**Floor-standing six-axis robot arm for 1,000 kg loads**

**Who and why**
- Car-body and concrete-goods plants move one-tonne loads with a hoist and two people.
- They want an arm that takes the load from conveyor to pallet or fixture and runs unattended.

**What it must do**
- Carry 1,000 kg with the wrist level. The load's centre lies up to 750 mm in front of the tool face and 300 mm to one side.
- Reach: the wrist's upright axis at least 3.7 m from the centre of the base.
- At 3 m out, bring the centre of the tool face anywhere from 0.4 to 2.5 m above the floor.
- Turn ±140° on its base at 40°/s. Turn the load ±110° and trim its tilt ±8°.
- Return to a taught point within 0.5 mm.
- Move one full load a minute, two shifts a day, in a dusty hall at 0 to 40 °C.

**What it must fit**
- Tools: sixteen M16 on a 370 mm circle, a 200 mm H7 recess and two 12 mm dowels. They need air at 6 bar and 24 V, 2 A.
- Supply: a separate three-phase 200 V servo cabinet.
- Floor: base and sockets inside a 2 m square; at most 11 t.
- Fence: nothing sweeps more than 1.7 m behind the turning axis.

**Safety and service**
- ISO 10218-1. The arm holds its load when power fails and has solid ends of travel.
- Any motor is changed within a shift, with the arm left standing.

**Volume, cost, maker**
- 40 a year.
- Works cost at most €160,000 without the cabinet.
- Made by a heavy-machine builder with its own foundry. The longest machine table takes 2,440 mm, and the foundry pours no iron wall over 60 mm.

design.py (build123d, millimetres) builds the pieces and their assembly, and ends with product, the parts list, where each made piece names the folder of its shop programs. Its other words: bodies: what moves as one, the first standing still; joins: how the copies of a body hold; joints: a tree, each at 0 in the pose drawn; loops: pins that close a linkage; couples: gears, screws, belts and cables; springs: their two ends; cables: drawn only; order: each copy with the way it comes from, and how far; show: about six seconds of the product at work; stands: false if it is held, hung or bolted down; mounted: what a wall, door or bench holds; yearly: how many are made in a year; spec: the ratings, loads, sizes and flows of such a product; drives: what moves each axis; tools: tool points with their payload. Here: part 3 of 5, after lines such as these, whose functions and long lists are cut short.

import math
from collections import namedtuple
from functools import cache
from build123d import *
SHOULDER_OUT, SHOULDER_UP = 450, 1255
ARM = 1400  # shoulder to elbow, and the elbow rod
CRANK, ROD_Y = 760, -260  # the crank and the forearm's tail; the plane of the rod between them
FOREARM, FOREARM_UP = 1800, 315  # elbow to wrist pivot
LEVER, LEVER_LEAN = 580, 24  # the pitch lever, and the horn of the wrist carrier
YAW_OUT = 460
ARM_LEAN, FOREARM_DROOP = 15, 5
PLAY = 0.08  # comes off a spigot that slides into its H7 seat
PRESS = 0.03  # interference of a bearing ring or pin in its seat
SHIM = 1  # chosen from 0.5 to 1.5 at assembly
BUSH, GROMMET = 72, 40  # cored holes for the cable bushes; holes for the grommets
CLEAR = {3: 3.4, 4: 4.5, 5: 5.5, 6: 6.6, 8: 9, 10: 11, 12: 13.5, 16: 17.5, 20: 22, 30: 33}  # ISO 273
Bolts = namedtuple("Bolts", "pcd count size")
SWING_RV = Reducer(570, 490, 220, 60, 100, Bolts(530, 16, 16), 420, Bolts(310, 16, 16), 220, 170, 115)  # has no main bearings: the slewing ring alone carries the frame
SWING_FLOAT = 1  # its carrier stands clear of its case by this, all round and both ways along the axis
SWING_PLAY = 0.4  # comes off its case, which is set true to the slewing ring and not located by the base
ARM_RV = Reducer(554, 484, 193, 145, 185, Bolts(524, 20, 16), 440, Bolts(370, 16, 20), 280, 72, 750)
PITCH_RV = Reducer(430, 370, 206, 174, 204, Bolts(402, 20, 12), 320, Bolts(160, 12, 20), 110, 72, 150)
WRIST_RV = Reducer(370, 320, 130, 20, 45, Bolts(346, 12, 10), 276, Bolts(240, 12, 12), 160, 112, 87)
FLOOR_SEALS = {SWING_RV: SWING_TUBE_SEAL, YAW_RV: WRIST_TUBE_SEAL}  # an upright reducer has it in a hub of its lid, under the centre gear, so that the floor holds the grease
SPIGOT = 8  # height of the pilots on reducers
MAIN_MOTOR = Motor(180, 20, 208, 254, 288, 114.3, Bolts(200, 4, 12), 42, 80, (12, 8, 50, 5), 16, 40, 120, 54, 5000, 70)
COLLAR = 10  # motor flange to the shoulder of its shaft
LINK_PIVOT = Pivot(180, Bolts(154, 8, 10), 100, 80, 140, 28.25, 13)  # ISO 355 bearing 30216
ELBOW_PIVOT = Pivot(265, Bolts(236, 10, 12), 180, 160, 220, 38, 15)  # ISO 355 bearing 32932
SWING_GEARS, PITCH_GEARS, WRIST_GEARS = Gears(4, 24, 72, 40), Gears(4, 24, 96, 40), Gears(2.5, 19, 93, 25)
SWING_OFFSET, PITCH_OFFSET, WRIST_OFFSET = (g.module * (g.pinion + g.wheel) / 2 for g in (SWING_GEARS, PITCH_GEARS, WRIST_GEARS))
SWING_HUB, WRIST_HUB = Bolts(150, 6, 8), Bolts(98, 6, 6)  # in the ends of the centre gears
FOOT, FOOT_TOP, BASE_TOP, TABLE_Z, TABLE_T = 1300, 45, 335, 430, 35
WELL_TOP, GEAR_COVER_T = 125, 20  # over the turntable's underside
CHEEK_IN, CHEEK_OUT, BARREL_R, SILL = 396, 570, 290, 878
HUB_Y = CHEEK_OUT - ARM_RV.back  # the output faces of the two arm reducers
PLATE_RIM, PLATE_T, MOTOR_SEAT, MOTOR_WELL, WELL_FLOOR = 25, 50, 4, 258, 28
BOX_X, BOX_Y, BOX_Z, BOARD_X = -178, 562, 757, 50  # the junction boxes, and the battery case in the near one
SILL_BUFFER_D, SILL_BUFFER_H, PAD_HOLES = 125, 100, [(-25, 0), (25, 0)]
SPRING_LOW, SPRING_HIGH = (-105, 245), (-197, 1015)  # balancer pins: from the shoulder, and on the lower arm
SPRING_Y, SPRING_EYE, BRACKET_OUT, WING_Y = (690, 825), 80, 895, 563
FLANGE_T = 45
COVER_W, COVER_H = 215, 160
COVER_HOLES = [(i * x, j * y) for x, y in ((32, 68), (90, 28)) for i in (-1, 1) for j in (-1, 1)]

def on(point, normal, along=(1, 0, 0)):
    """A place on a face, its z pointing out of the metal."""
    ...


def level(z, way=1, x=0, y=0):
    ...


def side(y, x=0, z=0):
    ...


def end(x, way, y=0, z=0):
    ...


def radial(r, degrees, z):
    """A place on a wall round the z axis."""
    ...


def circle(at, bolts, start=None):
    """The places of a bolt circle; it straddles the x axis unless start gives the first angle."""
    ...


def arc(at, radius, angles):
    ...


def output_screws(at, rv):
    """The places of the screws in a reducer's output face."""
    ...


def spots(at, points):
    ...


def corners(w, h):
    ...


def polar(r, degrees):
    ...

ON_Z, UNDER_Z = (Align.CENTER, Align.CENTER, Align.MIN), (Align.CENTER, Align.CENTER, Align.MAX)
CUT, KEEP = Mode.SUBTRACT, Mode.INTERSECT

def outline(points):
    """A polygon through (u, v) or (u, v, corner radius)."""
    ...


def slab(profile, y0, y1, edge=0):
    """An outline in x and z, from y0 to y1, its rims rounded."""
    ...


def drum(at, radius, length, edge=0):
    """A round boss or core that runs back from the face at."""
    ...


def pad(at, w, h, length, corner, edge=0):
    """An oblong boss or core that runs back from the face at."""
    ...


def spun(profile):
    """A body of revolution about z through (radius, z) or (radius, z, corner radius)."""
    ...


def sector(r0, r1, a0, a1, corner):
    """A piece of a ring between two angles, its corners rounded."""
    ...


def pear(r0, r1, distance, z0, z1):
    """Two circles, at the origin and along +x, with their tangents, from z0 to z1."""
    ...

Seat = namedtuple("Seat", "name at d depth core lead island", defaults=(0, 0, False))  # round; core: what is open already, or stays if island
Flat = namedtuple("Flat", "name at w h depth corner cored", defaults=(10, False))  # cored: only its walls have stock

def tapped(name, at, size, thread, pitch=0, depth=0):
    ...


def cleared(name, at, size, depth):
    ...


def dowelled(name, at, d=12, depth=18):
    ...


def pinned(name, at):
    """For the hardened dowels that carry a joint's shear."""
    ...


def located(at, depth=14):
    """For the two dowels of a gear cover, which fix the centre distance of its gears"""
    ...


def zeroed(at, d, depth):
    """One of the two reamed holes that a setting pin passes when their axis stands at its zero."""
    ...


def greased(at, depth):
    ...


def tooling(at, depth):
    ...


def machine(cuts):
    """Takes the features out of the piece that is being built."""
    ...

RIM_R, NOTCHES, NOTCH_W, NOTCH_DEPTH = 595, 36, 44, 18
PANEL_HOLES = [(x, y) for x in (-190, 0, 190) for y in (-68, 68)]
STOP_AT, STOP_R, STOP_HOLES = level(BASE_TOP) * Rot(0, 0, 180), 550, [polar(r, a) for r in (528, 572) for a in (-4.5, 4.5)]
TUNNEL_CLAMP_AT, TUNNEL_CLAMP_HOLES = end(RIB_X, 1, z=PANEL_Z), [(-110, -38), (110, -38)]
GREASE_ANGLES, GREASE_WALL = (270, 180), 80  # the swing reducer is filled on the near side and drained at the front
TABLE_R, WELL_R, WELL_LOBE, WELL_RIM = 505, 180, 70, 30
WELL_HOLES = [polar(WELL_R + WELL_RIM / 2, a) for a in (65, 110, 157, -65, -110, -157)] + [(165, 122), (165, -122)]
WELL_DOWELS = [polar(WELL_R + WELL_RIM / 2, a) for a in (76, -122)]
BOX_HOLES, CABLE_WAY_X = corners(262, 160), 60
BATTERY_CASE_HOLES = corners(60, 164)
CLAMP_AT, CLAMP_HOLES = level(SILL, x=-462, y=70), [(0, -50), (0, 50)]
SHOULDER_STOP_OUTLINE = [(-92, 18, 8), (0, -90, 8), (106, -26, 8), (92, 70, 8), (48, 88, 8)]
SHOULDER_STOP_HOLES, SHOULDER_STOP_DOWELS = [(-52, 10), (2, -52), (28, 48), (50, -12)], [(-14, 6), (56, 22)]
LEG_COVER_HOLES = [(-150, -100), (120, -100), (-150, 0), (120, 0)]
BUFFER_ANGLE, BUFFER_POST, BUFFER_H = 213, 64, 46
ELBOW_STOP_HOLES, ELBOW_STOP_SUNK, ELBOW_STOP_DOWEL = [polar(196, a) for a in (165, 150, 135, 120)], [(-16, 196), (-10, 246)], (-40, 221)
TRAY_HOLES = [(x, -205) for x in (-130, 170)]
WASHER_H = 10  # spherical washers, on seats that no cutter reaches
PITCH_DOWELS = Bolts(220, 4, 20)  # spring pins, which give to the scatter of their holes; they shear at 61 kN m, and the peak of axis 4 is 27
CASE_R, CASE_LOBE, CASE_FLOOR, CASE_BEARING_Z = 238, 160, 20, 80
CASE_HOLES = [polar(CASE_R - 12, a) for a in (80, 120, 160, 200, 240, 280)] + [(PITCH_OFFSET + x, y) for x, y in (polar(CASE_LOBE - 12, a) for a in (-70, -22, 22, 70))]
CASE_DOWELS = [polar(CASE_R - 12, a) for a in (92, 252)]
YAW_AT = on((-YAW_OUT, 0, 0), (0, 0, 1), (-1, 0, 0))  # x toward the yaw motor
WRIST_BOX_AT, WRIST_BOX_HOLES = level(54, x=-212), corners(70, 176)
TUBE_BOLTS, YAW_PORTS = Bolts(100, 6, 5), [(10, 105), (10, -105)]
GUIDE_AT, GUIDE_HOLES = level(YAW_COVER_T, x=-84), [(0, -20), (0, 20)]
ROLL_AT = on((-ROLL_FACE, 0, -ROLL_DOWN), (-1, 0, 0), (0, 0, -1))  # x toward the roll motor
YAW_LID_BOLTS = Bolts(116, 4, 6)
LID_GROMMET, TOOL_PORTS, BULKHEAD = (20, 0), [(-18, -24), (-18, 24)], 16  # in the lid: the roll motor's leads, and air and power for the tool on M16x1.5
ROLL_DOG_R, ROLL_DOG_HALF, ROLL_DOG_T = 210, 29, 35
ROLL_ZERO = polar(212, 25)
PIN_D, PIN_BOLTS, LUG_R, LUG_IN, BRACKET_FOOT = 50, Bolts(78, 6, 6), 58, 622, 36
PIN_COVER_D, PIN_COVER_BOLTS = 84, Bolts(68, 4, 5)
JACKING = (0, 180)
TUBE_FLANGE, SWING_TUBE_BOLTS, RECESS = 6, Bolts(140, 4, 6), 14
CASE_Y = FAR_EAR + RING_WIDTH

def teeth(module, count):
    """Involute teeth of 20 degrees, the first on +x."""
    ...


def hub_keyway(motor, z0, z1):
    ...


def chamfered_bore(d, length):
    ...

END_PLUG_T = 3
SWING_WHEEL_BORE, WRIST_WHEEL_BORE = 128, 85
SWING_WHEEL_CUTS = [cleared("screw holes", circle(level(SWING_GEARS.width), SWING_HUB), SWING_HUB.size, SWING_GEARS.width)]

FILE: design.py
WRIST_WHEEL_CUTS = [cleared("screw holes", circle(level(WRIST_GEARS.width), WRIST_HUB), WRIST_HUB.size, WRIST_GEARS.width)]
PITCH_WHEEL_CUTS = [Seat("bore", [level(PITCH_GEARS.width)], MAIN_MOTOR.shaft, PITCH_GEARS.width + 0.5, 0, 1),
                    Seat("lightening holes", arc(level(PITCH_GEARS.width), 108, range(0, 360, 60)), 80, PITCH_GEARS.width + 0.5),
                    tooling(arc(level(PITCH_GEARS.width + 1), 150, range(30, 360, 60)), PITCH_GEARS.width + 2)]


@cache
def make_swing_wheel():
    with BuildPart() as part:
        extrude(teeth(SWING_GEARS.module, SWING_GEARS.wheel), SWING_GEARS.width, dir=(0, 0, 1))
        add(chamfered_bore(SWING_WHEEL_BORE, SWING_GEARS.width), mode=CUT)
        machine(SWING_WHEEL_CUTS)
    return part.part


@cache
def make_wrist_wheel():
    with BuildPart() as part:
        extrude(teeth(WRIST_GEARS.module, WRIST_GEARS.wheel), WRIST_GEARS.width, dir=(0, 0, 1))
        add(chamfered_bore(WRIST_WHEEL_BORE, WRIST_GEARS.width), mode=CUT)
        machine(WRIST_WHEEL_CUTS)
    return part.part


@cache
def make_pitch_wheel():
    with BuildPart() as part:
        extrude(teeth(PITCH_GEARS.module, PITCH_GEARS.wheel), PITCH_GEARS.width, dir=(0, 0, 1))
        machine(PITCH_WHEEL_CUTS)
        hub_keyway(MAIN_MOTOR, 0, PITCH_GEARS.width)
    return part.part


# ================================================================ tool flange and stops, milled from flame-cut blanks
FLANGE_R, TOOL_BOLTS = 205, Bolts(370, 16, 16)
ROLL_DOG_HOLES, ROLL_DOG_GRIP = [polar(ROLL_DOG_R + 2, a) for a in (-21, -7, 7, 21)], 34
FLANGE_CUTS = [
    Seat("face relief", [level(FLANGE_T)], 318, 3, 0, 0.5),
    Seat("tool pilot", [level(FLANGE_T - 3)], 200, RECESS - 3, 0, 1),  # 200 H7
    Seat("tube bore", [level(FLANGE_T - RECESS)], 75, FLANGE_T - RECESS - SPIGOT, 0, 1),
    Seat("reducer pilot", [level(0, -1)], WRIST_RV.spigot, SPIGOT + 1, 0, 1),
    Seat("counterbores", circle(level(FLANGE_T - 3), WRIST_RV.output), 20, 14),
    cleared("reducer screws", circle(level(FLANGE_T - 17), WRIST_RV.output), 12, FLANGE_T - 17),
    tapped("tool screws", circle(level(FLANGE_T), TOOL_BOLTS), 16, 26),
    tapped("inner tool screws", circle(level(FLANGE_T - 3), Bolts(284, 12, 12), 0), 12, 20),
    dowelled("tool dowels", arc(level(FLANGE_T), TOOL_BOLTS.pcd / 2, (90, 270))),
    tapped("tube screws", circle(level(FLANGE_T - RECESS), TUBE_BOLTS), 5, 8),
    Seat("dog counterbores", spots(level(FLANGE_T), ROLL_DOG_HOLES), 18, FLANGE_T - ROLL_DOG_GRIP),
    cleared("dog screws", spots(level(ROLL_DOG_GRIP), ROLL_DOG_HOLES), 10, ROLL_DOG_GRIP),
    tooling(arc(level(FLANGE_T + 1), 185, range(45, 360, 90)), FLANGE_T + 2),
]


def flange_outline():
    with BuildSketch() as sketch:
        Circle(228)
        Polygon((0, 0), polar(400, -29), polar(400, 29), align=None, mode=KEEP)  # the lobe that carries the dog
        Circle(FLANGE_R)
        fillet([v for v in sketch.vertices() if abs(v.Y) > 1 and math.hypot(v.X, v.Y) < FLANGE_R + 1], 11)
        fillet([v for v in sketch.vertices() if abs(v.Y) > 1 and math.hypot(v.X, v.Y) > 227], 10)
    return sketch.sketch


@cache
def make_tool_flange():
    with BuildPart() as part:
        extrude(flange_outline(), FLANGE_T)
        machine(FLANGE_CUTS)
    return part.part


def sunk_screws(points, top, grip):
    return [Seat("counterbores", spots(level(top), points), 26, top - grip), cleared("screw holes", spots(level(grip), points), 16, grip)]


PAD_T = 14
SWING_STOP_T, SWING_STOP_GRIP, SWING_STOP_FOOT, STOP_HALF = 84, 60, 16, 17.5
TOOTH_W, TOOTH_H = NOTCH_W - 3, 16  # three teeth stand in the notches of the base's rim
SWING_BUFFERS = [Rot(0, 0, way * 12.5) * on((STOP_R, -way * 56, 50), (0, way, 0), (0, 0, 1)) for way in (-1, 1)]
SWING_BUFFER_HOLES = [(-14, 0), (14, 0)]
SWING_STOP_CUTS = [
    *[Flat("beside a tooth", [Rot(0, 0, k * 360 / NOTCHES) * level(-TOOTH_H, -1, STOP_R, way * (TOOTH_W + w) / 2)], 130, w, TOOTH_H) for k in (-1, 0, 1) for way in (-1, 1) for w in [66 if k == way else 36]],
    *[Flat("buffer seat", [at * on((SWING_STOP_T - 50, 0, 61), (1, 0, 0), (0, 1, 0))], 130, 122, SWING_STOP_T - SWING_STOP_FOOT) for at in SWING_BUFFERS],
    *sunk_screws(STOP_HOLES, SWING_STOP_T, SWING_STOP_GRIP),
    tapped("buffer screws", [p for at in SWING_BUFFERS for p in spots(at, SWING_BUFFER_HOLES)], 6, 14),
]


def swing_stop_outline():
    return sector(508, RIM_R - 2, -STOP_HALF, STOP_HALF, 6)


@cache
def make_swing_stop():
    with BuildPart() as part:
        extrude(Pos(0, 0, -TOOTH_H) * swing_stop_outline(), TOOTH_H + SWING_STOP_T, dir=(0, 0, 1))
        machine(SWING_STOP_CUTS)
    return part.part


ROLL_BUFFERS = [Rot(0, 0, way * ROLL_DOG_HALF) * on((ROLL_DOG_R, 0, ROLL_DOG_T / 2), (0, way, 0)) for way in (-1, 1)]
ROLL_DOG_CUTS = [tapped("flange screws", spots(level(ROLL_DOG_T), ROLL_DOG_HOLES), 10, 20), tapped("buffer studs", ROLL_BUFFERS, 8, 14), zeroed([level(0, -1, *ROLL_ZERO)], 10, 9)]


def roll_dog_outline():
    return sector(ROLL_DOG_R - 18, ROLL_DOG_R + 18, -ROLL_DOG_HALF, ROLL_DOG_HALF, 3)


@cache
def make_roll_dog():
    """Behind the tool flange's lobe"""
    with BuildPart() as part:
        extrude(roll_dog_outline(), ROLL_DOG_T, dir=(0, 0, 1))
        machine(ROLL_DOG_CUTS)
    return part.part


SHOULDER_STOP_T, SHOULDER_STOP_GRIP, ELBOW_STOP_T, ELBOW_STOP_FOOT, ELBOW_STOP_GRIP = 115, 95, 90, 16, 71
ELBOW_STOP_OUTLINE = [(-225, 22, 8), (-163, 22, 8), (-140, 135, 150), (-45, 172, 60), (23, 176, 6), (43, 276, 6), (-62, 262, 10), (-185, 165, 200)]


def pad_place(start, stop, top):
    """On a stop's top, beside the face between these two corners, with y toward that face."""
    start, stop = Vector(*start[:2], top), Vector(*stop[:2], top)
    return on((start + stop) / 2, (0, 0, 1), start - stop) * Pos(0, -PAD_T)


SHOULDER_PAD_AT, ELBOW_PAD_AT = pad_place(*SHOULDER_STOP_OUTLINE[2:4], SHOULDER_STOP_T), pad_place(*ELBOW_STOP_OUTLINE[4:6], ELBOW_STOP_T)
SHOULDER_STOP_CUTS = [*sunk_screws(SHOULDER_STOP_HOLES, SHOULDER_STOP_T, SHOULDER_STOP_GRIP), tapped("pad screws", spots(SHOULDER_PAD_AT, PAD_HOLES), 6, 14),
                      pinned("dowels", [level(0, -1, *p) for p in SHOULDER_STOP_DOWELS]), tooling(spots(level(SHOULDER_STOP_T), [(-14, 40), (-32, -26), (20, -18)]), SHOULDER_STOP_T + 1)]
ELBOW_STOP_CUTS = [Flat("foot", [level(ELBOW_STOP_T, x=-155, y=150)], 190, 300, ELBOW_STOP_T - ELBOW_STOP_FOOT), *sunk_screws(ELBOW_STOP_SUNK, ELBOW_STOP_T, ELBOW_STOP_GRIP),
                   cleared("foot screws", spots(level(ELBOW_STOP_FOOT), ELBOW_STOP_HOLES), 16, ELBOW_STOP_FOOT), tapped("pad screws", spots(ELBOW_PAD_AT, PAD_HOLES), 6, 14),
                   pinned("dowel", [level(0, -1, *ELBOW_STOP_DOWEL)]), tooling(spots(level(ELBOW_STOP_T), [(-46, 186), (-46, 250), (20, 228)]), ELBOW_STOP_T + 1)]


def shoulder_stop_outline():
    return outline(SHOULDER_STOP_OUTLINE)


def elbow_stop_outline():
    return outline(ELBOW_STOP_OUTLINE)


@cache
def make_shoulder_stop():
    with BuildPart() as part:
        extrude(shoulder_stop_outline(), SHOULDER_STOP_T)
        machine(SHOULDER_STOP_CUTS)
    return part.part


@cache
def make_elbow_stop():
    with BuildPart() as part:
        extrude(elbow_stop_outline(), ELBOW_STOP_T)
        machine(ELBOW_STOP_CUTS)
    return part.part


# ================================================================ plate and sheet
SHEET, PANEL_T, BEND_R = 3, 5, 3


def pierce(points, d):
    with Locations(*points):
        Circle(d / 2, mode=CUT)


def motor_seat(offset):
    at = level(GEAR_COVER_T, x=offset)
    return [Seat("motor pilot", [at], MAIN_MOTOR.spigot, GEAR_COVER_T + 0.5, MAIN_MOTOR.spigot - 4, 1), tapped("motor screws", circle(at, MAIN_MOTOR.bolts), 12, GEAR_COVER_T + 4)]


SWING_PORTS = [(-60, 140), (-60, -140)]
SWING_COVER_CUTS = [*motor_seat(SWING_OFFSET), Seat("tube bore", [level(GEAR_COVER_T)], 115, GEAR_COVER_T + 0.5, 111, 1), tapped("tube screws", circle(level(GEAR_COVER_T), SWING_TUBE_BOLTS), 6, 12),
                    cleared("cover screws", spots(level(GEAR_COVER_T), WELL_HOLES), 8, GEAR_COVER_T), greased(spots(level(GEAR_COVER_T), SWING_PORTS), GEAR_COVER_T + 1),
                    located(spots(level(GEAR_COVER_T), WELL_DOWELS), GEAR_COVER_T + 1), tooling(arc(level(GEAR_COVER_T), 195, (88, 180, 272)), GEAR_COVER_T + 1)]
PITCH_COVER_CUTS = [*motor_seat(PITCH_OFFSET), cleared("cover screws", spots(level(GEAR_COVER_T), CASE_HOLES), 8, GEAR_COVER_T), greased([level(GEAR_COVER_T, x=-150)], GEAR_COVER_T + 1),
                    located(spots(level(GEAR_COVER_T), CASE_DOWELS), GEAR_COVER_T + 1)]


@cache
def swing_cover_blank():
    with BuildPart() as part:
        add(pear(WELL_R + WELL_RIM, 118, SWING_OFFSET, 0, GEAR_COVER_T))
        Hole(111 / 2)
        with Locations((SWING_OFFSET, 0)):
            Hole(MAIN_MOTOR.spigot / 2 - 2)
    return part.part


@cache
def make_swing_gear_cover():
    with BuildPart() as part:
        add(swing_cover_blank())
        machine(SWING_COVER_CUTS)
    return part.part

@cache
def pitch_cover_blank():
    with BuildPart() as part:
        add(pear(CASE_R, CASE_LOBE, PITCH_OFFSET, 0, GEAR_COVER_T))
        with Locations((PITCH_OFFSET, 0)):
            Hole(MAIN_MOTOR.spigot / 2 - 2)
    return part.part


@cache
def make_pitch_gear_cover():
    with BuildPart() as part:
        add(pitch_cover_blank())
        machine(PITCH_COVER_CUTS)
    return part.part


@cache
def make_arm_cover():
    with BuildPart() as part:
        with BuildSketch():
            RectangleRounded(COVER_W, COVER_H, 75)
            pierce(COVER_HOLES, CLEAR[6])
        extrude(amount=SHEET)
    return part.part


@cache
def make_leg_cover():
    with BuildPart() as part:
        with BuildSketch():
            add(outline([(-172, -125, 12), (140, -125, 12), (140, 18, 12), (-172, 18, 12)]))
            pierce(LEG_COVER_HOLES, CLEAR[6])
        extrude(amount=SHEET)
    return part.part


SOCKETS, SOCKET_HOLES = [(58 * (k - 2.5), 0) for k in range(6)], corners(32, 103)  # cut-outs for size 16 B housings, EN 175301-801


@cache
def make_connector_panel():
    with BuildPart() as part:
        with BuildSketch():
            RectangleRounded(404, 156, 10)
            pierce(PANEL_HOLES, CLEAR[6])
            with Locations(*SOCKETS):
                RectangleRounded(36, 86, 3, mode=CUT)
        extrude(amount=PANEL_T)
        machine(PANEL_CUTS)
    return part.part


PANEL_CUTS = [tapped("socket screws", [p for s in SOCKETS for p in spots(level(PANEL_T, 1, *s), SOCKET_HOLES)], 4, PANEL_T + 2)]


@cache
def make_yaw_lid():
    with BuildPart() as part:
        with BuildSketch():
            Circle(68)
            pierce([LID_GROMMET], GROMMET)
            pierce(TOOL_PORTS, BULKHEAD + 0.2)
            pierce([polar(YAW_LID_BOLTS.pcd / 2, a) for a in range(45, 360, 90)], CLEAR[6])
        extrude(amount=SHEET)
    return part.part


@cache
def make_pin_cover():
    """Closes the inner end of a balancer pin's bore."""
    with BuildPart() as part:
        with BuildSketch():
            Circle(PIN_COVER_D / 2)
            pierce(circle(level(0), PIN_COVER_BOLTS), CLEAR[5])
        extrude(amount=SHEET)
    return part.part


TRAY_CLIPS = [Pos(-100, -268) * Rot(0, 0, 82), Pos(120, -360) * Rot(0, 0, 192)]


@cache
def make_cable_tray():
    with BuildPart() as part:
        with BuildSketch():
            add(outline([(-155, -190, 5), (-155, -300, 30), (190, -410, 30), (190, -190, 5)]))
            pierce(TRAY_HOLES + TRAY_CLIPS, CLEAR[6])
        extrude(amount=PANEL_T)
    return part.part


Angle = namedtuple("Angle", "width foot height holes eye eye_d")
SILL_ANGLE, GUIDE_ANGLE = Angle(140, 44, 85, CLAMP_HOLES, (-42, 55), CLEAR[6]), Angle(60, 32, 88, GUIDE_HOLES, (0, 58), GROMMET)


def angle_eye(angle):
    return end(angle.foot / 2 + SHEET, 1, *angle.eye)


def bent_angle(angle):
    """Its foot's screws lie on y, its upright at +x."""
    with BuildPart() as part:
        x = angle.foot / 2
        add(slab([(-x, 0), (x + SHEET, 0, BEND_R + SHEET), (x + SHEET, angle.height), (x, angle.height), (x, SHEET, BEND_R), (-x, SHEET)], -angle.width / 2, angle.width / 2))
        add([drum(at, CLEAR[6] / 2, SHEET) for at in spots(level(SHEET), angle.holes)] + [drum(angle_eye(angle), angle.eye_d / 2, SHEET)], mode=CUT)
    return part.part


@cache
def make_harness_bracket():
    return bent_angle(SILL_ANGLE)


@cache
def make_wrist_cable_guide():
    return bent_angle(GUIDE_ANGLE)


def shim(od, bore, bolts, jacking=()):
    with BuildPart() as part:
        with BuildSketch():
            Circle(od / 2)
            Circle(bore / 2 + 0.5, mode=CUT)
            pierce(circle(level(0), bolts) + arc(level(0), bolts.pcd / 2, jacking), CLEAR[bolts.size])
        extrude(amount=SHIM)
    return part.part


@cache
def make_pivot_shim():
    return shim(LINK_PIVOT.cap, LINK_PIVOT.pilot, LINK_PIVOT.bolts, JACKING)


@cache
def make_large_shim():
    """That of the crank's journal is chosen from the measured widths of frame, arm and crank, before they go together."""
    return shim(ELBOW_PIVOT.cap, ELBOW_PIVOT.pilot, ELBOW_PIVOT.bolts, JACKING)


BOX_W, BOX_H, BOX_DEPTH, BOX_FOOT, BOX_T = 214, 196, 60, 36, 2
BOX_HOLE_X, BOX_HOLE_Z, BOX_BEVEL = -35, 27, 28
BOX_GROMMET_AT = side(BOX_H / 2 - BOX_T, BOX_HOLE_X, BOX_HOLE_Z)


@cache
def make_junction_box():
    """A folded hood with two feet and a bevelled lower edge; the motor's leads leave through its top wall."""
    with BuildPart() as part:
        x, y, t, h, b = BOX_W / 2, BOX_H / 2, BOX_T, BOX_DEPTH, BOX_BEVEL
        half = [(x + BOX_FOOT, 0), (x + BOX_FOOT, t), (x, t, t), (x, h, 2 * t)], [(x - t, h - t, t), (x - t, 0, 2 * t)]
        hat = half[0] + [(-u, *rest) for u, *rest in half[0][::-1] + half[1][::-1]] + half[1]
        low, knee, mitre = 2 * t + 1 - y, b - y + 2 * t, t * math.tan(math.radians(22.5))
        add(slab(hat, low, -low))
        extrude(Plane.YZ * outline([(low, h), (knee, h), (knee, h - 3 * t), (low, h - 3 * t + low - knee)]), x, both=True, mode=CUT)
        channel = [(y, 1), (y, h, 2 * t), (b - y, h, 2 * t), (-y, h - b, 2 * t), (-y, 1), (t - y, 1), (t - y, h - b - mitre, t), (b - y + mitre, h - t, t), (y - t, h - t, t), (y - t, 1)]
        extrude(Plane.YZ * outline(channel), x - 2 * t - 1, both=True)
        add([drum(level(t, 1, *p), CLEAR[6] / 2 + 0.2, t) for p in BOX_HOLES], mode=CUT)
        add(drum(side(y + 1, BOX_HOLE_X, BOX_HOLE_Z), GROMMET / 2, 5), mode=CUT)
    return part.part


BOARD_W, BOARD_H, BOARD_T, BOARD_HOLES = 80, 120, 1.6, corners(70, 110)
CELL_X, CELL_Y, PLUG_Y = -3, (36, 12), -40


@cache
def make_battery_board():
    """Backs up the six absolute encoders"""
    with BuildPart() as part:
        with BuildSketch():
            Rectangle(BOARD_W, BOARD_H)
            pierce(BOARD_HOLES, 3.2)
            pierce([(CELL_X + x, y) for x in (-8.5, 8.5) for y in CELL_Y], 3.2)  # pegs of the cell holders
        extrude(amount=BOARD_T)
    return part.part


# ================================================================ bought: standard parts
HEADS = {3: (5.5, 2.5), 4: (7, 3), 5: (8.5, 4), 6: (10, 5), 8: (13, 6), 10: (16, 8), 12: (18, 10), 16: (24, 14), 20: (30, 17)}  # ISO 4762: head, key


def ring(bore, od, z0, z1):
    return spun([(bore / 2, z0), (od / 2, z0), (od / 2, z1), (bore / 2, z1)])


@cache
def make_screw(size, length):
    with BuildPart() as part:
        head, key = HEADS[size]
        add(spun([(0, -length), (size / 2, -length), (size / 2, 0), (head / 2, 0), (head / 2, 0.9 * size), (head / 2 - 0.1 * size, size), (0, size)]))
        with BuildSketch(Plane.XY.offset(size)):
            RegularPolygon(key / 2, 6, major_radius=False)
        extrude(amount=-0.55 * size, mode=CUT)
    return part.part


@cache
def make_anchor_bolt():
    """The part of it that stands above the floor"""
    with BuildPart() as part:
        with BuildSketch():
            RegularPolygon(23, 6, major_radius=False)  # ISO 4017 M30
        extrude(amount=18.7)
        Cylinder(15, FOOT_TOP, align=UNDER_Z)
    return part.part


DOWELS = {"Dowel": (12, 30), "Small dowel": (8, 24), "Hardened dowel": (20 + PRESS / 2, 45)}  # ISO 2338; ISO 8734 m6, shut in between the floors of its two holes
DOWELS |= {"Diamond pin": DOWELS["Dowel"], "Small diamond pin": DOWELS["Small dowel"], "Spring pin": (20, 45)}  # ISO 8752


@cache
def make_dowel(d, length):
    return spun([(0, 0), (0.4 * d, 0), (d / 2, 0.1 * d), (d / 2, length - 0.1 * d), (0.4 * d, length), (0, length)])


@cache
def make_diamond_pin(d, length):
    """The half that stands out is relieved along x, so that it only clocks what a round dowel locates."""
    with BuildPart() as part:
        add(make_dowel(d, length))
        with BuildSketch(Plane.XY.offset(length / 2)):
            Circle(d)
            Polygon((0.42 * d, 0), (0, 0.7 * d), (-0.42 * d, 0), (0, -0.7 * d), align=None, mode=CUT)
        extrude(amount=length, mode=CUT)
        add(drum(level(length / 2), (d + PRESS / 2) / 2, length / 2 - 0.1 * d))  # the m6 shank, which is pressed in
    return part.part


@cache
def make_spring_pin(d, length):
    """As it sits in its hole."""
    with BuildPart() as part:
        add(make_dowel(d, length))
        Cylinder(0.3 * d, length, align=ON_Z, mode=CUT)
        with Locations((d / 2, 0)):
            Box(d, 0.1 * d, length, align=ON_Z, mode=CUT)
    return part.part


@cache
def make_end_washer():
    return ring(17, 50, 0, END_PLUG_T)  # ISO 7093


@cache
def make_spherical_washer():
    """DIN 6319 C on its seat D, as one piece"""
    return spun([(11.6, 0), (18, 0), (18, 7), (15.5, 7.5), (18, 8.6), (18, WASHER_H), (10.5, WASHER_H), (10.5, 4.5), (11.6, 4.5)])


@cache
def make_lock_nut():
    with BuildPart() as part:
        with BuildSketch():
            RegularPolygon(5, 6, major_radius=False)  # ISO 7040 M6
        extrude(amount=5.2)
        Cylinder(4.5, 7, align=ON_Z)
        Hole(3)
    return part.part


EARTH_HOLE = 6.4  # hole in the palm
EARTH_B = 12  # palm width
EARTH_T = 2.0  # palm thickness
EARTH_L = 30  # length overall
EARTH_TUBE = 7.5  # tube diameter
EARTH_INNER = 5.5  # tube bore
EARTH_BARREL = 11  # tube length for the crimp


def make_earth_lug():
    end = EARTH_L - EARTH_B / 2
    with BuildPart() as lug:
        with BuildSketch():
            Circle(EARTH_B / 2)
            with Locations((EARTH_B / 4, 0)):
                Rectangle(EARTH_B / 2 + 0.2, EARTH_B)
            Circle(EARTH_HOLE / 2, mode=Mode.SUBTRACT)
        extrude(amount=EARTH_T)
        with BuildSketch(Plane.YZ.offset(EARTH_B / 2)):  # the flat palm opens into the tube
            with Locations((0, EARTH_T / 2)):
                RectangleRounded(EARTH_B, EARTH_T, 0.2 * EARTH_T)
        with BuildSketch(Plane.YZ.offset(end - EARTH_BARREL)):
            with Locations((0, EARTH_TUBE / 2)):
                RectangleRounded(EARTH_TUBE, EARTH_TUBE, EARTH_TUBE / 2 - 0.02)  # as good as round
        loft()
        with BuildSketch(Plane.YZ.offset(end - EARTH_BARREL)):
            with Locations((0, EARTH_TUBE / 2)):
                Circle(EARTH_TUBE / 2)
        extrude(amount=EARTH_BARREL)
        with BuildSketch(Plane.YZ.offset(end)):
            with Locations((0, EARTH_TUBE / 2)):
                Circle(EARTH_INNER / 2)
        extrude(amount=-EARTH_BARREL, mode=Mode.SUBTRACT)
        with Locations((end - EARTH_BARREL + 1.3, 0, EARTH_TUBE)):
            Cylinder(0.8, EARTH_TUBE, mode=Mode.SUBTRACT)  # to see that the wire is home
    return lug.part


VENT_L = 8


def make_vent_plug():
    with BuildPart() as part:
        add(spun([(0, -VENT_L), (4.4, -VENT_L), (5, 0.6 - VENT_L), (5, -0.6), (4.4, 0), (0, 0)]))  # DIN 906 M10x1
        with BuildSketch():
            RegularPolygon(2.5, 6, major_radius=False)
        extrude(amount=-4, mode=CUT)
    return part.part


@cache
def make_key(width, height, length):
    """DIN 6885 A, lying on z = 0 along x."""
    with BuildPart() as part:
        with BuildSketch():
            SlotOverall(length, width)
        extrude(amount=height)
    return part.part


GREASE_NIPPLE_D = 10  # thread, major diameter
GREASE_NIPPLE_DEEP = 5.5  # length of the thread
GREASE_NIPPLE_AF = 11  # hexagon, across flats
GREASE_NIPPLE_BODY = 3  # height of the hexagon
GREASE_NIPPLE_ANGLE = 0  # the head's lean from the thread's axis
GREASE_NIPPLE_Z = 3  # height at which the head's axis leaves the thread's
GREASE_NIPPLE_OUT = 0  # along the head's axis to its foot
GREASE_NIPPLE_HEAD = 6.5  # diameter of the head's bead, which the coupler grips


def make_grease_nipple_nipple():
    lean = math.radians(GREASE_NIPPLE_ANGLE)
    along = (math.sin(lean), 0, math.cos(lean))
    with BuildPart() as nipple:
        Cylinder(GREASE_NIPPLE_D / 2, GREASE_NIPPLE_DEEP, align=(Align.CENTER, Align.CENTER, Align.MAX))
        chamfer(nipple.edges().group_by(Axis.Z)[0], 0.6)
        with BuildSketch():
            RegularPolygon(GREASE_NIPPLE_AF / 2, 6, major_radius=False, rotation=30)  # a flat faces +x
        extrude(amount=GREASE_NIPPLE_BODY)
        with BuildSketch(Plane(origin=(0, 0, GREASE_NIPPLE_Z), x_dir=(along[2], 0, -along[0]), z_dir=(0, -1, 0))):  # half the head
            f = GREASE_NIPPLE_OUT
            Polygon((0, 0), (3, 0), (3, f), (2.45, f + 1.4), (2.45, f + 2.8), (GREASE_NIPPLE_HEAD / 2, f + 3.8), (GREASE_NIPPLE_HEAD / 2, f + 4.9), (1.6, f + 7.5), (0, f + 7.5), align=None)
        revolve(axis=Axis((0, 0, GREASE_NIPPLE_Z), along))
        with Locations(Plane(origin=(0, 0, GREASE_NIPPLE_Z), x_dir=(along[2], 0, -along[0]), z_dir=along).offset(GREASE_NIPPLE_OUT + 7.5)):
            Cylinder(1, 1, mode=Mode.SUBTRACT)
            with Locations((0, 0, -0.9)):
                Sphere(0.9)  # the ball that closes it
        with Locations((0, 0, -GREASE_NIPPLE_DEEP)):
            Cylinder(1.25, GREASE_NIPPLE_DEEP + GREASE_NIPPLE_Z, align=(Align.CENTER, Align.CENTER, Align.MIN), mode=Mode.SUBTRACT)
    return nipple.part


@cache
def make_seal(d, od, width):
    """A lip seal as it is when pressed in, its air side on z = 0 and its body below."""
    r, h = d / 2, (od - d) / 2
    return spun([(r + 2, 0), (r + h, 0), (r + h, -width), (r + h - 2, -width), (r + h - 2, -3), (r + 4, -3), (r + 4, -0.9 * width), (r + 2, -0.9 * width), (r, -0.7 * width), (r, -0.6 * width), (r + 2, -3)])


@cache
def make_o_ring(bore, cord):
    with BuildPart() as part:
        Torus((bore + cord) / 2, cord / 2)
    return part.part


@cache
def make_taper_cup(pivot):
    """Its back lies on z = 0."""
    h = (pivot.od - pivot.bore) / 2
    return spun([(pivot.od / 2 - 0.38 * h, 0), (pivot.od / 2, 0, 2), (pivot.od / 2, 0.78 * pivot.width), (pivot.od / 2 - 0.16 * h, 0.78 * pivot.width)])


@cache
def make_taper_cone(pivot):
    """The inner ring, with its row of rollers as one band."""
    r, h, w = pivot.bore / 2, (pivot.od - pivot.bore) / 2, pivot.width
    race = [(pivot.od / 2 - h * (0.38 - 0.22 * t) - 0.04, 0.78 * w * t) for t in (0.15, 0.95)]
    return spun([(r, 0.08 * w), (r + 0.25 * h, 0.08 * w), (r + 0.25 * h, 0.2 * w), *race, (r + 0.5 * h, 0.85 * w), (r + 0.5 * h, w), (r, w, 2.5)])


@cache
def make_outer_ring(od, race, width, bolts=None, sink=0):
    """The outer ring of a bearing that takes load both ways; the V is its track."""
    with BuildPart() as part:
        r, v = race / 2 + 0.05, width / 5
        add(spun([(r + 0.5, 0), (od / 2 - 1, 0), (od / 2, 1), (od / 2, width - 1), (od / 2 - 1, width), (r + 0.5, width), (r + 0.5, width / 2 + v - 0.5), (r + v, width / 2), (r + 0.5, width / 2 - v + 0.5)]))
        if bolts:
            with Locations(*circle(level(width), bolts)):
                if sink:
                    CounterBoreHole(CLEAR[bolts.size] / 2, HEADS[bolts.size][0] / 2 + 1.5, sink)
                else:
                    Hole(CLEAR[bolts.size] / 2)
    return part.part


@cache
def make_inner_ring(bore, race, width, bolts=None, hole=0, rise=0):
    """The inner ring, with the rolling elements as one ridge."""
    with BuildPart() as part:
        r, v = race / 2, width / 5
        add(spun([(bore / 2 + 1, rise), (r - 0.5, rise), (r - 0.5, width / 2 - v - 0.5), (r + v, width / 2), (r - 0.5, width / 2 + v + 0.5), (r - 0.5, width + rise),
                  (bore / 2 + 1, width + rise), (bore / 2, width + rise - 1), (bore / 2, rise + 1)]))
        if bolts:
            with Locations(*circle(level(width + rise), bolts)):
                Hole(hole / 2)
    return part.part


# ================================================================ bought: cycloidal reducers, output face on z = 0 and body below
INPUT_RIB, O_CORD, O_GROOVE, SEAL_H, REAR_LID, PITCH_SINK = 100, 4, 3.1, 12, 4, 13
DISCS_W, DISCS_RIM = 70, 9  # the swing reducer's pair of discs; how far they stand out of its carrier
HUB_WALL, HUB_LIP, HUB_ROOM = 5, 2, 2  # round a floor seal and behind it; between its hub and what turns
ARM_INPUT_Z = HUB_Y - (CHEEK_OUT + MOTOR_SEAT - COLLAR)
ARM_INPUT_L, PITCH_INPUT_L = 150, SPIGOT + PITCH_RV.length - REAR_LID - 1
REDUCER_PORTS = {  # M10x1, to fill and to drain
    SWING_RV: [radial((SWING_RV.body - SWING_PLAY) / 2, a - 90, 11 - SWING_RV.length) for a in GREASE_ANGLES],
    PITCH_RV: [radial(PITCH_RV.od / 2, 72, 11 - PITCH_RV.length), radial(PITCH_RV.body / 2, 162, -27)]}


def main_bearings(rv, r):
    """The tracks of the two angular-contact bearings between case and carrier."""
    return [p for z in (-36, 20 - rv.length) for p in ((r, z + 9), (r + 9, z), (r, z - 9))]


def swing_discs(room=0):
    """The rim of the swing reducer's discs or, with room, the ring of pins that they float along; lobes and pins are left out"""
    r, middle, half = SWING_RV.carrier / 2 + room, -SWING_RV.length / 2, DISCS_W / 2 + room
    return [(r, middle + half), (r + DISCS_RIM, middle + half), (r + DISCS_RIM, middle - half), (r, middle - half)]


def o_ring_seat(rv):
    """The bore and height of the case's O-ring. An arm reducer is open at the rear, and has it in the back of its flange, against the motor plate."""
    if rv == ARM_RV:
        return rv.body + 6, O_GROOVE / 2 - rv.back
    return rv.body - 7, 14 - rv.front if rv == PITCH_RV else -rv.back - 14


def seal_hub(rv):
    """Carries the lid on inward under the centre gear, and seats the cable tube's seal from below."""
    d, od, width = FLOOR_SEALS[rv]
    bore, seat, lid, top = d / 2 + HUB_ROOM, od / 2, rv.bore / 2, width + HUB_LIP
    return Pos(0, 0, -rv.length) * spun([(seat + 1, 0), (lid, 0), (lid, REAR_LID), (seat + HUB_WALL, REAR_LID), (seat + HUB_WALL, top), (bore, top), (bore, width), (seat, width), (seat, 1)])


@cache
def make_reducer_case(rv):
    with BuildPart() as part:
        play, room = (SWING_PLAY, SWING_FLOAT) if rv == SWING_RV else (PLAY, 0.05)
        r, body, od = rv.carrier / 2, rv.body / 2 - play / 2, rv.od / 2
        track = swing_discs(room) if rv == SWING_RV else main_bearings(rv, r + room)
        add(spun([(r + SEAL_H, -SPIGOT), (r + SEAL_H, -SPIGOT - SEAL_H), (r + room, -SPIGOT - SEAL_H), *track, (r + room, -rv.length), (body - 1, -rv.length), (body, 1 - rv.length),
                  (body, -rv.back), (od, -rv.back), (od, -rv.front), (body, -rv.front), (body, -SPIGOT - 1), (body - 1, -SPIGOT)]))
        bore, z = o_ring_seat(rv)
        if rv == ARM_RV:
            add(ring(bore + O_CORD - 5.4, bore + O_CORD + 5.4, -rv.back, O_GROOVE - rv.back), mode=CUT)
        else:
            add(ring(0 if rv == PITCH_RV else rv.bore - 0.5, rv.carrier + 2 * room + 2, -rv.length, REAR_LID - rv.length))
            add(ring(bore + 0.4, rv.body + 1, z - 2.7, z + 2.7), mode=CUT)
        if rv in FLOOR_SEALS:
            add(seal_hub(rv))
        if rv == PITCH_RV:
            add([drum(at, 10, PITCH_SINK) for at in circle(level(-rv.back, -1), rv.case)], mode=CUT)
        for port in REDUCER_PORTS.get(rv, []):
            machine([greased([port], (rv.od - rv.carrier) / 2 + 2)])
        with Locations(*circle(level(-rv.front), rv.case)):
            Hole(CLEAR[rv.case.size] / 2)
    return part.part


@cache
def make_reducer_carrier(rv, rib, through=False):
    """The output, with the crankshafts and lobed discs inside it; rib is where the input gear's bearing lies."""
    with BuildPart() as part:
        r, spigot, bore, rear = rv.carrier / 2, rv.spigot / 2 - PLAY / 2, rv.bore / 2, (0 if through else REAR_LID + 1) - rv.length
        track = swing_discs() if rv == SWING_RV else main_bearings(rv, r)
        add(spun([(bore, SPIGOT), (spigot - 1, SPIGOT), (spigot, SPIGOT - 1), (spigot, 0), (r, 0), *track, (r, rear), (bore, rear)]))
        add(ring(rv.bore - 1, rv.bore + 16.1, rib - 15.05, rib + 15.05), mode=CUT)
        if through:
            with Locations(*circle(level(-rv.length, -1), rv.output)):
                CounterBoreHole(CLEAR[rv.output.size] / 2, 16.5, 22)
            add(drum(level(-rv.length, -1), MOTOR_WELL / 2 + 25, rv.length - rv.back + WELL_FLOOR - MOTOR_SEAT + 2), mode=CUT)  # the well on its input side
        else:
            with Locations(*output_screws(level(0), rv)):
                Cylinder(rv.output.size / 2, 2.2 * rv.output.size, align=UNDER_Z, mode=CUT)
        if rv == PITCH_RV:
            machine([pinned("dowels", circle(level(0), PITCH_DOWELS))])
        for z in {port.position.Z for port in REDUCER_PORTS.get(rv, [])}:  # the grease's way between bearings and discs
            add([ring(rv.carrier - 12, rv.carrier + 20, z - 5, z + 5), drum(radial(r, 0, z), 5, r)], mode=CUT)
    return part.part


@cache
def make_input_gear(length):
    """Its keyed socket opens at z = 0."""
    with BuildPart() as part:
        Cylinder(35, length, align=UNDER_Z)
        add(ring(60, ARM_RV.bore + 16, -INPUT_RIB - 15, -INPUT_RIB + 15))
        add(spun([(0, 0), (22, 0), (21, -1), (21, -74), (0, -74)]), mode=CUT)
        hub_keyway(MAIN_MOTOR, -74, 0)
    return part.part


@cache
def make_centre_gear(rv, top, bore, spigot, hub):
    """The hollow input of a hollow reducer; a wheel is screwed to its top."""
    with BuildPart() as part:
        foot = (FLOOR_SEALS[rv][2] + HUB_LIP + HUB_ROOM if rv in FLOOR_SEALS else 0) - rv.length
        add([ring(bore, rv.bore - 1, foot, top), ring(bore, spigot - PLAY, top, top + 6), ring(bore, rv.bore + 16, -rv.length / 2 - 15, -rv.length / 2 + 15)])
        with Locations(*circle(level(top), hub)):
            Cylinder(hub.size / 2, 20, align=UNDER_Z, mode=CUT)
    return part.part


# ================================================================ bought: servo motors, mounting face on z = 0, shaft below, sockets toward +x
def motor_section(motor, shrink=0):
    """A square with its corners scooped out for the mounting screws."""
    with BuildSketch() as sketch:
        RectangleRounded(motor.frame - shrink, motor.frame - shrink, 8)
        with PolarLocations(motor.bolts.pcd / 2 + 14, 4, 45):
            Circle(14 + 1.25 * motor.bolts.size + 2, mode=CUT)
    return sketch.sketch


def motor_sockets(motor):
    """Power and brake, encoder and thermistor (M16)."""
    return [(on((motor.frame / 2 + 6, 0, (motor.stator + motor.brake) / 2), (1, 0, 0), (0, 0, 1)), motor.plug), (on((motor.nose, 0, (motor.brake + motor.encoder) / 2), (1, 0, 0), (0, 0, 1)), 16)]


@cache
def make_motor_stator(motor):
    with BuildPart() as part:
        with BuildSketch():
            RectangleRounded(motor.frame, motor.frame, 12)
        extrude(amount=motor.flange)
        extrude(motor_section(motor, 8), motor.stator)
        ribs = [pad(level(motor.stator, y=way * motor.frame / 5), motor.frame, motor.frame / 12, motor.stator, 3) for way in (-1, 1)]
        add(ribs + [Rot(0, 0, 90) * rib for rib in ribs])
        Cylinder((motor.spigot - PLAY) / 2, 4, align=UNDER_Z)
        add(drum(level(motor.stator - 12), 0.27 * motor.frame + 0.5, motor.stator - 12 - motor.flange), mode=CUT)
        Cylinder(motor.shaft / 2 + 4.03, 3 * motor.stator, mode=CUT)
        add(ring(motor.spigot + 7, motor.spigot + 15, 0, 2.4), mode=CUT)
        with Locations(*circle(level(motor.flange), motor.bolts)):
            Hole(CLEAR[motor.bolts.size] / 2)
    return part.part


def key_place(motor):
    return on((motor.shaft / 2 - motor.key[3], 0, -(motor.shaft_length + COLLAR) / 2), (1, 0, 0), (0, 0, 1))


@cache
def make_motor_rotor(motor):
    """Shaft, magnets, brake disc and code disc."""
    with BuildPart() as part:
        r = motor.shaft / 2
        add(spun([(0, -motor.shaft_length), (r - 1, -motor.shaft_length), (r, 1 - motor.shaft_length), (r, -COLLAR), (r + 4, -COLLAR), (r + 4, motor.brake), (6, motor.brake), (6, motor.brake + 16), (0, motor.brake + 16)]))
        add(drum(level(motor.stator - 12.05), 0.27 * motor.frame, motor.stator - 12.1 - motor.flange))
        add([drum(level(motor.stator + 12), 0.3 * motor.frame, 8), drum(level(motor.brake + 16), 25, 2)])
        add(key_place(motor) * make_key(*motor.key[:3]), mode=CUT)
        add(drum(level(-motor.shaft_length, -1), motor.end_screw / 2, 32), mode=CUT)
    return part.part


@cache
def make_motor_brake(motor):
    with BuildPart() as part:
        extrude(Pos(0, 0, motor.stator) * motor_section(motor), motor.brake - motor.stator)
        at, d = motor_sockets(motor)[0]
        add([pad(at, d + 4, d + 14, 12, 4), drum(at * Pos(0, 0, 12), d / 2, 14)])
        add([drum(level(motor.stator + 12.3), 0.3 * motor.frame + 2, 20), drum(level(motor.brake), motor.shaft / 2 + 5, 100)], mode=CUT)
    return part.part


@cache
def make_motor_encoder(motor):
    with BuildPart() as part:
        r = 0.3 * motor.frame
        add(spun([(0, motor.brake + 24), (r - 6, motor.brake + 24), (r - 6, motor.brake), (r, motor.brake), (r, motor.encoder, 6), (0, motor.encoder)]))
        at, d = motor_sockets(motor)[1]
        add([pad(at, 28, 0.3 * motor.frame, motor.nose - r + 6, 3), drum(at * Pos(0, 0, 12), d / 2, 14)])
    return part.part


PLUG_L = 42


@cache
def make_plug(d):
    """A keyed round plug with its coupling nut."""
    return spun([(d / 2, 0), (d / 2 + 4, 0), (d / 2 + 4, 18), (d / 2 + 1, 20), (d / 2 - 2, PLUG_L), (0, PLUG_L), (0, 12), (d / 2, 12)])


# ================================================================ bought: balancers, origin in the lower eye, z along the rod
SPRING_TOP = (Rot(0, ARM_LEAN, 0) * Pos(SPRING_HIGH[0], 0, SPRING_HIGH[1])).position - Vector(SPRING_LOW[0], 0, SPRING_LOW[1])
SPRING_L, SPRING_STROKE, PISTON_Z, BARREL_TOP = SPRING_TOP.length, (-45, 205), 270, 595


def spring_eye(z):
    """With its spherical plain bearing as one"""
    add(drum(side(SPRING_EYE / 2, z=z), 48, SPRING_EYE, 3))
    add(drum(side(50, z=z), PIN_D / 2, 100), mode=CUT)


@cache
def make_balancer_cylinder():
    with BuildPart() as part:
        low, high = PISTON_Z + SPRING_STROKE[0], PISTON_Z + 30 + SPRING_STROKE[1]
        add(spun([(0, 30), (28, 30), (28, 80), (50, 84), (50, 100), (56, 104), (56, BARREL_TOP - 30), (58, BARREL_TOP - 28), (58, BARREL_TOP, 4), (20.05, BARREL_TOP), (20.05, high), (45, high), (45, low), (0, low)]))
        spring_eye(0)
    return part.part


@cache
def make_balancer_rod():
    with BuildPart() as part:
        add(spun([(0, PISTON_Z), (44.95, PISTON_Z), (44.95, PISTON_Z + 30), (20, PISTON_Z + 30), (20, SPRING_L - 30), (0, SPRING_L - 30)]))
        spring_eye(SPRING_L)
    return part.part


@cache
def make_balancer_boot():
    folds = [(54 - 10 * (k % 2), BARREL_TOP + 13 * k) for k in range(9)]
    return spun([(40, BARREL_TOP), *folds, (21, folds[-1][1]), (21, folds[-1][1] - 2), (40, folds[-1][1] - 2)])


# ================================================================ bought: fittings
def buffer_screw_seats(holes, height):
    """The screws bear on the steel back."""
    add([at * spun([(0, -7), (CLEAR[6] / 2, -7), (CLEAR[6] / 2, 0), (6, 0), (6, height), (0, height)]) for at in spots(level(6), holes)], mode=CUT)


@cache
def make_buffer_pad(length, width, leg=0, height=PAD_T):
    """Urethane on a steel back; with leg, an angle that reaches down over the face that is struck."""
    with BuildPart() as part:
        add(pad(level(height), length, width, height, 6))
        if leg:
            add([pad(level(PAD_T, y=1.5 * PAD_T), length, PAD_T, PAD_T + leg, 2), pad(level(PAD_T, y=PAD_T), length, PAD_T, PAD_T, 2)])
        buffer_screw_seats(PAD_HOLES, height)
    return part.part


@cache
def make_swing_buffer():
    """A steel box of 5 mm wall that folds from its bead; its urethane face leans like the flank of the dog. It is changed after a crash."""
    with BuildPart() as part:
        add(slab([(-33, 0), (33, 0), (33, 12), (26, 16), (26, 44), (33, 48), (33, 90, 8), (-33, 112, 4)], -40, 40))
        add(slab([(-28, 6), (28, 6), (28, 9), (21, 13), (21, 47), (28, 51), (28, 81), (-28, 100)], -35, 35), mode=CUT)
        buffer_screw_seats(SWING_BUFFER_HOLES, 112)
    return part.part


STUD_BUFFERS = {"Pitch buffer": (40, 20, 10, 15), "Roll buffer": (30, 15, 8, 12), "Sill buffer": (SILL_BUFFER_D, SILL_BUFFER_H, 16, 24)}  # diameter, height, thread and its length


@cache
def make_stud_buffer(d, height, size, length):
    return spun([(0, -length), (size / 2, -length), (size / 2, 0), (d / 2, 0), (d / 2, height, 3), (0, height)])


@cache
def make_crank_buffer():
    return spun([(BUFFER_POST / 2 + 0.1, 0), (48, 0), (48, BUFFER_H, 6), (9, BUFFER_H), (9, 35), (5.5, 35), (5.5, 30), (BUFFER_POST / 2 + 0.1, 30)])


SQUEEZE, SEAL_SQUEEZE = 1.025, 1.06  # rubber over the hole that it is pressed into: to hold, and to seal


@cache
def make_cable_bush(hole, bore):
    return spun([(bore / 2, 0, 4), (SQUEEZE * hole / 2, 0), (SQUEEZE * hole / 2, -30), (bore / 2, -30, 4)])


Riser = namedtuple("Riser", "d x y socket lift")  # a cable, its place in the swing tube, its socket and its height there
POWER_D, SLEEVE_D = 24, 56  # 4 x 16 mm2 and the brake's pair; the sleeve on the arm
RISERS = {
    "swing": [Riser(POWER_D, 12, 29, 5, 0), Riser(8, 2, 8, 1, -12)], "shoulder": [Riser(POWER_D, 30, 8, 3, 0), Riser(8, 9, -5, 1, 0)], "elbow": [Riser(POWER_D, 3, -31, 0, 0), Riser(8, 25, -27, 1, 12)],
    "pitch": [Riser(POWER_D, -16, 27, 4, 0), Riser(8, -22, -26, 1, -24)], "wrist": [Riser(28, -27, -2, 2, 0)], "backup": [Riser(6, 35, -14, 1, 24)]}
IN_SWING_TUBE = tuple(lead[:3] for leads in RISERS.values() for lead in leads)
IN_BOX_GROMMET, IN_LID_GROMMET = ((POWER_D, -5, 0), (8, 13, 0)), ((12, -4, 4), (8, 9, 4))
IN_YAW_TUBE = ((12, 8, 0), (8, -1, 10), (8, -9, 0), (8, -1, -10))
TUNNEL_CLAMP_T = 24


@cache
def make_cable_grip(bore, holes):
    with BuildPart() as part:
        with BuildSketch():
            Circle(SQUEEZE * bore / 2)
            for d, *place in holes:
                pierce([tuple(place)], d)
        extrude(amount=-30)
    return part.part


def in_clamp(lead):
    return 0.65 * SOCKETS[lead.socket][0], lead.lift


@cache
def make_tunnel_clamp():
    with BuildPart() as part:
        with BuildSketch():
            with Locations((0, -6)):
                RectangleRounded(240, 84, 6)
            pierce(TUNNEL_CLAMP_HOLES, CLEAR[6])
            for lead in sum(RISERS.values(), []):
                pierce([in_clamp(lead)], lead.d)
        extrude(amount=TUNNEL_CLAMP_T)
    return part.part


def hexagon(flats, z0, z1):
    with BuildPart() as body:
        with BuildSketch(Plane.XY.offset(z0)):
            RegularPolygon(flats / 2, 6, major_radius=False)
        extrude(amount=z1 - z0)
    return body.part


BULKHEAD_L, BULKHEAD_NUT_T = 15, 3


@cache
def make_tool_socket():
    """M12, coded A (IEC 61076-2-101); its flange and seal lie on z = 0."""
    return spun([(0, -BULKHEAD_L), (BULKHEAD / 2, -BULKHEAD_L), (BULKHEAD / 2, 0), (10, 0), (10, 4, 0.5), (6, 4), (6, -5), (4.2, -5), (4.2, 3.5), (0, 3.5)])


@cache
def make_tool_air_coupler():
    """For a plug of nominal bore 5; its hexagon and seal lie on z = 0, and its sleeve stands clear."""
    with BuildPart() as part:
        add(hexagon(19, 0, 6))
        add(spun([(0, -BULKHEAD_L), (BULKHEAD / 2, -BULKHEAD_L), (BULKHEAD / 2, 12), (9, 12), (9, 30, 1), (0, 30)]))
        add(drum(level(30), 4, 16), mode=CUT)
    return part.part


@cache
def make_bulkhead_nut():
    with BuildPart() as part:
        add(hexagon(19, 0, BULKHEAD_NUT_T))
        Hole(BULKHEAD / 2)
    return part.part


UNION_THREAD, UNION_L = 8, 20


@cache
def make_hose_union():
    """Body, cutting ring and nut as one"""
    with BuildPart() as part:
        add([hexagon(14, 0, 5), hexagon(14, 8, UNION_L), drum(level(UNION_L), 5, UNION_L + UNION_THREAD)])
        add(drum(level(UNION_L), 4, 12), mode=CUT)
        Hole(3)
    return part.part


@cache
def make_panel_socket():
    with BuildPart() as part:
        add([pad(level(4), 44, 114, 4, 4), pad(level(29), 35, 93, 29, 4), pad(level(0), 34, 80, 14, 2)])
        add(pad(level(29), 29, 85, 12, 2), mode=CUT)
        with Locations(*spots(level(4), SOCKET_HOLES)):
            Hole(CLEAR[4] / 2)
    return part.part


CLIP_REACH, CLIP_R = 45, SLEEVE_D / 2 + 3


@cache
def make_p_clip():
    """Its screw is on z, its loop along y at +x."""
    with BuildPart() as part:
        add([drum(side(8, CLIP_REACH, CLIP_R), CLIP_R, 16), pad(level(3, x=18), 54, 16, 3, 2)])
        add([drum(side(9, CLIP_REACH, CLIP_R), CLIP_R - 2.5, 18), drum(level(3), CLEAR[6] / 2, 3)], mode=CUT)
    return part.part


@cache
def make_grommet(wall, holes, squeeze=SEAL_SQUEEZE):
    """For a wall from z = 0 up."""
    with BuildPart() as part:
        r, lip = squeeze * GROMMET / 2, GROMMET / 2 + 4.5
        add(spun([(0, -3), (lip, -3), (lip, 0), (r, 0), (r, wall), (lip, wall), (lip, wall + 3), (0, wall + 3)]))
        add([drum(level(wall + 3, 1, x, y), d / 2, wall + 6) for d, x, y in holes], mode=CUT)
    return part.part


BATTERY_CASE_W, BATTERY_CASE_L, BATTERY_CASE_H, BATTERY_LID_T, POST = 100, 150, 44, 4, 10
BATTERY_LID_HOLES, BATTERY_GLAND, BATTERY_GLAND_L = corners(88, 138), end(-BATTERY_CASE_W / 2, -1, PLUG_Y, 32), 22


def battery_room(top, depth, grow=0):
    """It passes inside the bosses of the lid's screws."""
    with BuildPart() as room:
        add(pad(level(top), BATTERY_CASE_W - 12 + 2 * grow, BATTERY_CASE_L - 12 + 2 * grow, depth, 2))
        add([drum(at, 7 - grow, depth) for at in spots(level(top), BATTERY_LID_HOLES)], mode=CUT)
    return room.part


def battery_lid_seal(top):
    return battery_room(top, 2, 4) - battery_room(top, 2, 2)


@cache
def make_battery_case():
    """Its feet are screwed down outside the seal"""
    with BuildPart() as part:
        add([pad(level(BATTERY_CASE_H), BATTERY_CASE_W, BATTERY_CASE_L, BATTERY_CASE_H, 5), pad(level(SHEET), 76, 176, SHEET, 5)])
        add([battery_room(BATTERY_CASE_H, BATTERY_CASE_H - SHEET), battery_lid_seal(BATTERY_CASE_H), drum(BATTERY_GLAND, 6, 8)], mode=CUT)
        add([at * ring(3, 6, SHEET, POST) for at in spots(level(0), BOARD_HOLES)])
        add([drum(at, 2, 10) for at in spots(level(BATTERY_CASE_H), BATTERY_LID_HOLES)] + [drum(at, CLEAR[4] / 2, SHEET) for at in spots(level(SHEET), BATTERY_CASE_HOLES)], mode=CUT)
    return part.part


@cache
def make_battery_case_lid():
    """With its seal as one"""
    with BuildPart() as part:
        add([pad(level(BATTERY_LID_T), BATTERY_CASE_W, BATTERY_CASE_L, BATTERY_LID_T, 5), battery_lid_seal(0)])
        add([drum(at, CLEAR[4] / 2, BATTERY_LID_T) for at in spots(level(BATTERY_LID_T), BATTERY_LID_HOLES)], mode=CUT)
    return part.part


@cache
def make_battery_gland():
    with BuildPart() as part:
        add([hexagon(15, 0, 3.5), spun([(0, -8), (6, -8), (6, 5.5), (8.4, 5.5), (8.4, BATTERY_GLAND_L, 4), (0, BATTERY_GLAND_L)])])
        Hole(3)
    return part.part


TERMINAL_X, GLAND_THREAD, GLAND_L = 20, 9, 36
WRIST_LEADS = ((12, 0, 10), (8, -11.5, 5), (12, 0, -10), (8, -11.5, -5), (8, 11.5, 5), (8, 11.5, -5))  # to the yaw motor, the roll motor and the tool: diameter and place
GLANDS = {"Harness gland": (end(55, 1, z=40), 40, ((28, 0, 0),)), "Lead gland": (end(-55, -1, z=95), 50, WRIST_LEADS)}  # with the wrist pitched up, the first points into the slot in the forearm's nose


@cache
def make_gland(size, leads):
    """Body, seal and dome nut as one"""
    with BuildPart() as part:
        add(spun([(0, -GLAND_THREAD), (size / 2, -GLAND_THREAD), (size / 2, 12), (size / 2 + 2, 12), (size / 2 + 2, GLAND_L, 7), (0, GLAND_L)]))
        add([hexagon(size + 5, 0, 8), hexagon(size + 5, 10, 23)])
        add([drum(level(GLAND_L, 1, x, y), d / 2, GLAND_L + GLAND_THREAD) for d, x, y in leads], mode=CUT)
    return part.part

@cache
def make_wrist_terminal_box():
    with BuildPart() as part:
        add([pad(level(195), 110, 150, 195, 14, 5), pad(level(6), 96, 196, 6, 8)])
        add(pad(level(190), 110 - 2 * GLAND_THREAD, 142, 182, 10), mode=CUT)
        add([drum(at, size / 2, 2 * GLAND_THREAD) for at, size, _ in GLANDS.values()], mode=CUT)
        add(pad(level(170), 2 * TERMINAL_X, 100, 165, 3))  # the terminal block
        with Locations(*spots(level(6), WRIST_BOX_HOLES)):
            Hole(CLEAR[6] / 2)
    return part.part


# ================================================================ where the links stand
ON_SHOULDER = Pos(-SHOULDER_OUT, 0, SHOULDER_UP)
ON_TABLE = Pos(0, 0, TABLE_Z) * Rot(0, 0, 90)
ON_ARM = ON_SHOULDER * Rot(0, ARM_LEAN, 0)
ON_CRANK = ON_SHOULDER * Rot(0, -FOREARM_DROOP, 0)
ON_ROD = ON_CRANK * Pos(CRANK, ROD_Y, 0) * Rot(0, ARM_LEAN + FOREARM_DROOP, 0)
ON_FOREARM = ON_ARM * Pos(0, 0, ARM) * Rot(0, -ARM_LEAN - FOREARM_DROOP, 0)
ON_LEVER = ON_FOREARM * Rot(0, FOREARM_DROOP - LEVER_LEAN, 0)
ON_WRIST_ROD = ON_LEVER * Pos(0, 0, LEVER) * Rot(0, LEVER_LEAN - FOREARM_DROOP - math.degrees(math.atan2(FOREARM, FOREARM_UP)), 0)
ON_CASE = ON_FOREARM * on((0, CASE_Y, 0), (0, 1, 0), (0, 0, 1))
ON_CARRIER = ON_FOREARM * Pos(-FOREARM, 0, FOREARM_UP) * Rot(0, FOREARM_DROOP, 0)
ON_YAW = ON_CARRIER * Pos(-YAW_OUT, 0, 0)
ON_YAW_RV, ON_ROLL_RV = ON_CARRIER * YAW_AT, ON_YAW * ROLL_AT
ON_PLATE = {way: on((-SHOULDER_OUT, way * CHEEK_OUT, SHOULDER_UP), (0, way, 0), (-way, 0, 0)) for way in (-1, 1)}
ON_BOX = {way: on((BOX_X, way * BOX_Y, BOX_Z), (0, way, 0), (-way, 0, 0)) for way in (-1, 1)}
ON_SPRINGS = [ON_SHOULDER * Pos(SPRING_LOW[0], way * y, SPRING_LOW[1]) * Rot(0, math.degrees(math.atan2(SPRING_TOP.X, SPRING_TOP.Z)), 0) for way in (-1, 1) for y in SPRING_Y]

# ================================================================ assembly, step by step
PLACES, BODIES, JOINS, ORDER, MOTORS = {}, {"base": []}, [], [], {}


def up(at, z):
    return at * Pos(0, 0, z)


def point(at, *p):
    return [round(v, 3) for v in (at * Pos(*p or (0, 0, 0))).position]


def heading(at, *d):
    return [round(v, 6) for v in ((at * Pos(*d or (0, 0, 1))).position - at.position).normalized()]


def copy_of(name, body, at):
    PLACES.setdefault(name, []).append(at)
    BODIES.setdefault(body, []).append(f"{name}-{len(PLACES[name])}")
    return BODIES[body][-1]


def fit(steps, name, body, places, travel=60, way=None):
    """One step: copies of a piece come in along their own z, or from way."""
    places = places if isinstance(places, list) else [places]
    copies = [copy_of(name, body, at) for at in places]
    steps.append({"put": copies, "from": way or heading(places[0]), "travel": travel})
    return copies[0]
